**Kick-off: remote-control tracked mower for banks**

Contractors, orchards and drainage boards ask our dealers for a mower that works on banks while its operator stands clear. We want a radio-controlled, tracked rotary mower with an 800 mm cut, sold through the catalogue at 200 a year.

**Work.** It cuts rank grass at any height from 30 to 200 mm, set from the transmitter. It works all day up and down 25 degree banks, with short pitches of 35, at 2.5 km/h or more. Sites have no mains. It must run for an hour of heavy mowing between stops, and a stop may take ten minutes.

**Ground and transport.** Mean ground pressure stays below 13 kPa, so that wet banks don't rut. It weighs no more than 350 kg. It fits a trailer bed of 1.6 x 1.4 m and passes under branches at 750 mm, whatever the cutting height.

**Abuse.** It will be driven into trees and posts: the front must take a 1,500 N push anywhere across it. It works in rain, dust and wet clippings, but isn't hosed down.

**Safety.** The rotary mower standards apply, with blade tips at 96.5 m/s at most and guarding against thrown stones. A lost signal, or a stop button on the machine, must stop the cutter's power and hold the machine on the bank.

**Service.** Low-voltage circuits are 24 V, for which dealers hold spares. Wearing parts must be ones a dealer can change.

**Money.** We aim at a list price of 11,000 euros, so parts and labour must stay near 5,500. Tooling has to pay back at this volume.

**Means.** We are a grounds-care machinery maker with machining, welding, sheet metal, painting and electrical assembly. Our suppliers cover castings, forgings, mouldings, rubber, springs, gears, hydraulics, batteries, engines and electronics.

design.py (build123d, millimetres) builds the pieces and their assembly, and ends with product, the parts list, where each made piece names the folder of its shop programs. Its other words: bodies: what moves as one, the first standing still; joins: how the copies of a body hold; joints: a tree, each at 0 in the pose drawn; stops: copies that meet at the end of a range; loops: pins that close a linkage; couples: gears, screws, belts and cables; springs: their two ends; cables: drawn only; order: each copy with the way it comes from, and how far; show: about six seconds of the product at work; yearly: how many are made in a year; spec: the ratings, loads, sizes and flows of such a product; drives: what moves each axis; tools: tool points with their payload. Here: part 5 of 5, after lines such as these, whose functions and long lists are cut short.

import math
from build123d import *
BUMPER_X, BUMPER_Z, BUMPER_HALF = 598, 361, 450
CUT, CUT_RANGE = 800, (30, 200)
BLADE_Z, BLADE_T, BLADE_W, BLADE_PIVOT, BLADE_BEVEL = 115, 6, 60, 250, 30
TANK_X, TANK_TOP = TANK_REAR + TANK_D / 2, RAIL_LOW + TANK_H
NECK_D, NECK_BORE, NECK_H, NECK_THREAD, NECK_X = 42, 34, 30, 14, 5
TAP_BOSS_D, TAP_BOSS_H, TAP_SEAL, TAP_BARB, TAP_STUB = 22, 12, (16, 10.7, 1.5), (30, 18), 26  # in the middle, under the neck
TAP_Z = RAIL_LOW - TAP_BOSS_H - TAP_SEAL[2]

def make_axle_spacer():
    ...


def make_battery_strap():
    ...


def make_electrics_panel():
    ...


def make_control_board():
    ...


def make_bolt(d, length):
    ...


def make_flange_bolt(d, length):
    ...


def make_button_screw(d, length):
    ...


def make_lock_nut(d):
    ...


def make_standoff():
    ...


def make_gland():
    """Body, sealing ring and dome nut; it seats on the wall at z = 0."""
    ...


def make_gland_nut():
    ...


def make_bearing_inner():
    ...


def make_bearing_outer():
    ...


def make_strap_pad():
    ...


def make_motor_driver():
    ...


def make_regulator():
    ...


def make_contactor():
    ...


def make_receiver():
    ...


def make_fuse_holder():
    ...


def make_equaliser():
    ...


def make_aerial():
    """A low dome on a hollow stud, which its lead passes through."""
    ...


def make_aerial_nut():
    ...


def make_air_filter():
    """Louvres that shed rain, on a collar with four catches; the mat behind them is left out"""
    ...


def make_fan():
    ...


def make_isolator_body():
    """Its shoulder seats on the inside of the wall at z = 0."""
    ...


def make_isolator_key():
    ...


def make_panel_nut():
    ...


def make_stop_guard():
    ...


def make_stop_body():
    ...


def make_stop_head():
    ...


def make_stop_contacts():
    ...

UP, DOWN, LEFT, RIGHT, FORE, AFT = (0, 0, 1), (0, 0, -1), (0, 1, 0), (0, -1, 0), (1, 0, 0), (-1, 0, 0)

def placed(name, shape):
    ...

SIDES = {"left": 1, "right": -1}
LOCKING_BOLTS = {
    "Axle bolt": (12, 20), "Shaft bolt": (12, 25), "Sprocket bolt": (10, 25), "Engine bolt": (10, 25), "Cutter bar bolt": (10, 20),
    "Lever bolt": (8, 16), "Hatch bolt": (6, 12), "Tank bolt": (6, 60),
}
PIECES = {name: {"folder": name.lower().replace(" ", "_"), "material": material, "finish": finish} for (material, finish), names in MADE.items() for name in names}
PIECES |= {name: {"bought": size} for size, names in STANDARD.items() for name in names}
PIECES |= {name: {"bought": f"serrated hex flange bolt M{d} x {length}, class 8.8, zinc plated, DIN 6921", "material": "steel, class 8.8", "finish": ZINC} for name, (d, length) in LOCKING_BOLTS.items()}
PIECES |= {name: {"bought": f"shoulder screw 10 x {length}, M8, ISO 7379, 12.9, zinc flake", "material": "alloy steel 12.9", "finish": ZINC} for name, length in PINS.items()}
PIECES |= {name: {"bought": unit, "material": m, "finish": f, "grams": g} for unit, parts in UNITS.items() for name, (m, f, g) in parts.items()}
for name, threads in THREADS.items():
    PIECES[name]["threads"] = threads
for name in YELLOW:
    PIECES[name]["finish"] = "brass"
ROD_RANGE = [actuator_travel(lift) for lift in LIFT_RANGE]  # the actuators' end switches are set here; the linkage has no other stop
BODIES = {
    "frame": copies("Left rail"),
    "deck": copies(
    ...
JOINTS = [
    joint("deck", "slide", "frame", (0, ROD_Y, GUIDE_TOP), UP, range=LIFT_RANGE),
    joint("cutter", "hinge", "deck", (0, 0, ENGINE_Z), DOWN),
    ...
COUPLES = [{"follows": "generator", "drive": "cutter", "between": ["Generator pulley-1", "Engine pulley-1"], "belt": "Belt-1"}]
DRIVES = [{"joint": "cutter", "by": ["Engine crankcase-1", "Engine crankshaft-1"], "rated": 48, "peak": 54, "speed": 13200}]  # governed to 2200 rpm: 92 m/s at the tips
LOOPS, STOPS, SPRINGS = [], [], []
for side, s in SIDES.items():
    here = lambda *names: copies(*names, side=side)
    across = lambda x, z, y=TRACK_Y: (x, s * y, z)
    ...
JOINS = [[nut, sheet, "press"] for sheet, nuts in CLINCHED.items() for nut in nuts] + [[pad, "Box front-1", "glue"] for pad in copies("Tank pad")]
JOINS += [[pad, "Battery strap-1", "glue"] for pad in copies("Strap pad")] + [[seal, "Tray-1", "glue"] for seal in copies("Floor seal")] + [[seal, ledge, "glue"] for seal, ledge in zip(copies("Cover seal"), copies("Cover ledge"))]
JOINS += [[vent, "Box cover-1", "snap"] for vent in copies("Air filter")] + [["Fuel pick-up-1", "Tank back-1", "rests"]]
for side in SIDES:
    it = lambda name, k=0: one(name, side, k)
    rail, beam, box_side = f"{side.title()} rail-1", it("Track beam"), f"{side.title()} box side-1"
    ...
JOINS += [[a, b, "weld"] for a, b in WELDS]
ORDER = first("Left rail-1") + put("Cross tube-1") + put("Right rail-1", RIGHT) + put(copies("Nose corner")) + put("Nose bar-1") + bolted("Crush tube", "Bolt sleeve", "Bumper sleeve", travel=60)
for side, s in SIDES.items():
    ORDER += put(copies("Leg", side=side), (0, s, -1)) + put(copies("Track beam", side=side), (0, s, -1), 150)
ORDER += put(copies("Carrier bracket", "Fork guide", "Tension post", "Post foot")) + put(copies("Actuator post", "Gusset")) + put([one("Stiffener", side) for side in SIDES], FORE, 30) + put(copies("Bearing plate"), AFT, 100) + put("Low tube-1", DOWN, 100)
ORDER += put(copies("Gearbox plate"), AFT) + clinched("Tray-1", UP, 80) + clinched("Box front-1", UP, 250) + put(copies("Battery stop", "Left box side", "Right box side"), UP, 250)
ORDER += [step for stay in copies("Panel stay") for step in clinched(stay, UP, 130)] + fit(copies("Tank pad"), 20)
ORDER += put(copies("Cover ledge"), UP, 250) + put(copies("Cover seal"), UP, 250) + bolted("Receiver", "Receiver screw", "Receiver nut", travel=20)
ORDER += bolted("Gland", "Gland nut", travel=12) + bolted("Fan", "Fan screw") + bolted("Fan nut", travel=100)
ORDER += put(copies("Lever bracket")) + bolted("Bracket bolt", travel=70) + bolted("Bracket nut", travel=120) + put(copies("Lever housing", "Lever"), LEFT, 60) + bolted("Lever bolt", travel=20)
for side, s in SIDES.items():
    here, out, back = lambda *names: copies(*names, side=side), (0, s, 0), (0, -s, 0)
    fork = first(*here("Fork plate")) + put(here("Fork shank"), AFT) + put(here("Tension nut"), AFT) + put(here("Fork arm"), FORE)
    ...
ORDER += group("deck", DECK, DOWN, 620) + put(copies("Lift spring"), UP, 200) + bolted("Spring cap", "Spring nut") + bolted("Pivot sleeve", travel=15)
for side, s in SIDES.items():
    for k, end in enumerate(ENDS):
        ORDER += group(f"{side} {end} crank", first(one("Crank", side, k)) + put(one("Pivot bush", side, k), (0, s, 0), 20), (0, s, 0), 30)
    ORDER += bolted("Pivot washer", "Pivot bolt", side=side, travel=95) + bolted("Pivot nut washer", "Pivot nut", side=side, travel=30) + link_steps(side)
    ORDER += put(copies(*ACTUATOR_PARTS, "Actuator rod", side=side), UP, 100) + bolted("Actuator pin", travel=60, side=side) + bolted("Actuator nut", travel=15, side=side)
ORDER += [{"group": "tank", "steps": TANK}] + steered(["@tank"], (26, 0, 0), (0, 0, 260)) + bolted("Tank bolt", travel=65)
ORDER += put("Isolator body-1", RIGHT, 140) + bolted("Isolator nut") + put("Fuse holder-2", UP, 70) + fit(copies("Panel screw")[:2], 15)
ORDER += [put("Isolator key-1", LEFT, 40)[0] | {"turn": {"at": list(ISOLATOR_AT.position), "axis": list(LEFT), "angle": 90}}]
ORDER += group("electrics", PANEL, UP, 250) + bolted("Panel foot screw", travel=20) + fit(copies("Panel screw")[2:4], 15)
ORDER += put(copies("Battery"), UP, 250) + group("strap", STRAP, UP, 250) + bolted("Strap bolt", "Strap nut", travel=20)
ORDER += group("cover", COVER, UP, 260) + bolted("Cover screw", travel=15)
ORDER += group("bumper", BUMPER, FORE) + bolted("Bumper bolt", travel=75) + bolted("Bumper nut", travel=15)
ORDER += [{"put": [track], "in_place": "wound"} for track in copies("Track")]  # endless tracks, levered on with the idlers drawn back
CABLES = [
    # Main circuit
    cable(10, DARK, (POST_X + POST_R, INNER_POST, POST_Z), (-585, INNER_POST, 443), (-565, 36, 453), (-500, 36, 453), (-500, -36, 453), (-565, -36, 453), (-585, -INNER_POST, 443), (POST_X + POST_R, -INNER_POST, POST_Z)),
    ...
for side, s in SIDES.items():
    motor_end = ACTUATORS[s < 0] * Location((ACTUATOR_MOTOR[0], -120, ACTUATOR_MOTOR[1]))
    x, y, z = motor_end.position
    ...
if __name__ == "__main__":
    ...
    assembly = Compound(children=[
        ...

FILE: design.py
        *placed("Battery strap", make_battery_strap()),  # Battery strap
        *placed("Strap pad", make_strap_pad()),  # Strap pad
        *placed("Electrics panel", make_electrics_panel()),  # Electrics panel
        *placed("Strap bolt", make_bolt(6, 16)),  # Strap bolt
        *placed("Strap nut", make_lock_nut(6)),  # Strap nut
        *placed("Panel foot screw", make_button_screw(5, 10)),  # Panel foot screw
        *placed("Motor driver", make_motor_driver()),  # Motor driver
        *placed("Contactor", make_contactor()),  # Contactor
        *placed("Receiver", make_receiver()),  # Receiver
        *placed("Receiver screw", make_button_screw(4, 14)),  # Receiver screw
        *placed("Receiver nut", make_lock_nut(4)),  # Receiver nut
        *placed("Aerial", make_aerial()),  # Aerial
        *placed("Aerial nut", make_aerial_nut()),  # Aerial nut
        *placed("Air filter", make_air_filter()),  # Air filter
        *placed("Equaliser", make_equaliser()),  # Equaliser
        *placed("Fuse holder", make_fuse_holder()),  # Fuse holder
        *placed("Panel screw", make_button_screw(4, 8)),  # Panel screw
        *placed("Standoff", make_standoff()),  # Standoff
        *placed("Control board", make_control_board()),  # Control board
        *placed("Board screw", make_button_screw(3, 6)),  # Board screw
        *placed("Regulator", make_regulator()),  # Regulator
        *placed("Regulator screw", make_button_screw(5, 16)),  # Regulator screw
        *placed("Regulator nut", make_lock_nut(5)),  # Regulator nut
        *placed("Gland", make_gland()),  # Gland
        *placed("Gland nut", make_gland_nut()),  # Gland nut
        *placed("Fan", make_fan()),  # Fan
        *placed("Fan screw", make_button_screw(4, 30)),  # Fan screw
        *placed("Fan nut", make_lock_nut(4)),  # Fan nut
        *placed("Isolator body", make_isolator_body()),  # Isolator body
        *placed("Isolator key", make_isolator_key()),  # Isolator key
        *placed("Isolator nut", make_panel_nut()),  # Isolator nut
        *placed("Stop guard", make_stop_guard()),  # Stop guard
        *placed("Stop body", make_stop_body()),  # Stop body
        *placed("Stop head", make_stop_head()),  # Stop head
        *placed("Stop contacts", make_stop_contacts()),  # Stop contacts
        *placed("Stop nut", make_panel_nut()),  # Stop nut
        *placed("Bearing inner ring", make_bearing_inner()),  # Bearing inner ring
        *placed("Bearing outer ring", make_bearing_outer()),  # Bearing outer ring
        *placed("Axle spacer", make_axle_spacer()),  # Axle spacer
        *placed("Axle bolt", make_flange_bolt(*LOCKING_BOLTS["Axle bolt"])),  # Axle bolt
    ])

product = {
    "name": "Remote-control tracked slope mower, 800 mm cut",
    "yearly": 200,
    "pieces": PIECES,
    "bodies": BODIES,
    "joins": JOINS,
    "joints": JOINTS,
    "loops": LOOPS,
    "couples": COUPLES,
    "stops": STOPS,
    "springs": SPRINGS,
    "drives": DRIVES,
    "tools": [{"on": "Cutter hub-1", "at": [0, 0, BLADE_Z], "payload_kg": 0}],
    "cables": CABLES,
    "order": ORDER,
    "show": [
        {"move": {"left lift": ROD_RANGE[1] - 1, "throttle": 30, "cutter": 360}, "seconds": 1.2},
        {"move": {"left lift": ROD_RANGE[0] / 2, "cutter": 1080}, "seconds": 1.5},
        {"move": {"left sprocket": 360, "right sprocket": 360, "cutter": 2160}, "seconds": 2, "steady": True},
        {"move": {"left sprocket": 540, "right sprocket": 180, "left lift": 0, "throttle": 0, "cutter": 2880}, "seconds": 1.3},
    ],
    "spec": {
        "size": [1375, 1250, 595],
        "grams": 287000,
        "volts": 24,
        "watts": 2400,
        "work": [{"drive": "left lift", "by": "motor", "out": "deck", "travel": CUT_RANGE[1] - CUT_RANGE[0], "newtons": 400, "rated": 2500}],
        "flows": [{"of": "petrol", "bar": 0.02, "in": [TANK_X + NECK_X, 0, TANK_TOP + NECK_H / 2], "out": [TANK_X, 3 - TAP_BARB[0], TAP_Z - TAP_BARB[1]], "open": {"fuel tap": 0}, "shut": {"fuel tap": 90}, "bore": 4}],
        "loads": [
            {"on": "Bumper bar-1", "newtons": 1500, "way": AFT, "at": [BUMPER_X, 0, BUMPER_Z]},
            *[{"joint": f"{side} sprocket", "newton_metres": 183} for side in SIDES],
            {"joint": "cutter", "newton_metres": 54},
            {"joint": "left lift", "newtons": 2500},
        ],
    },
}
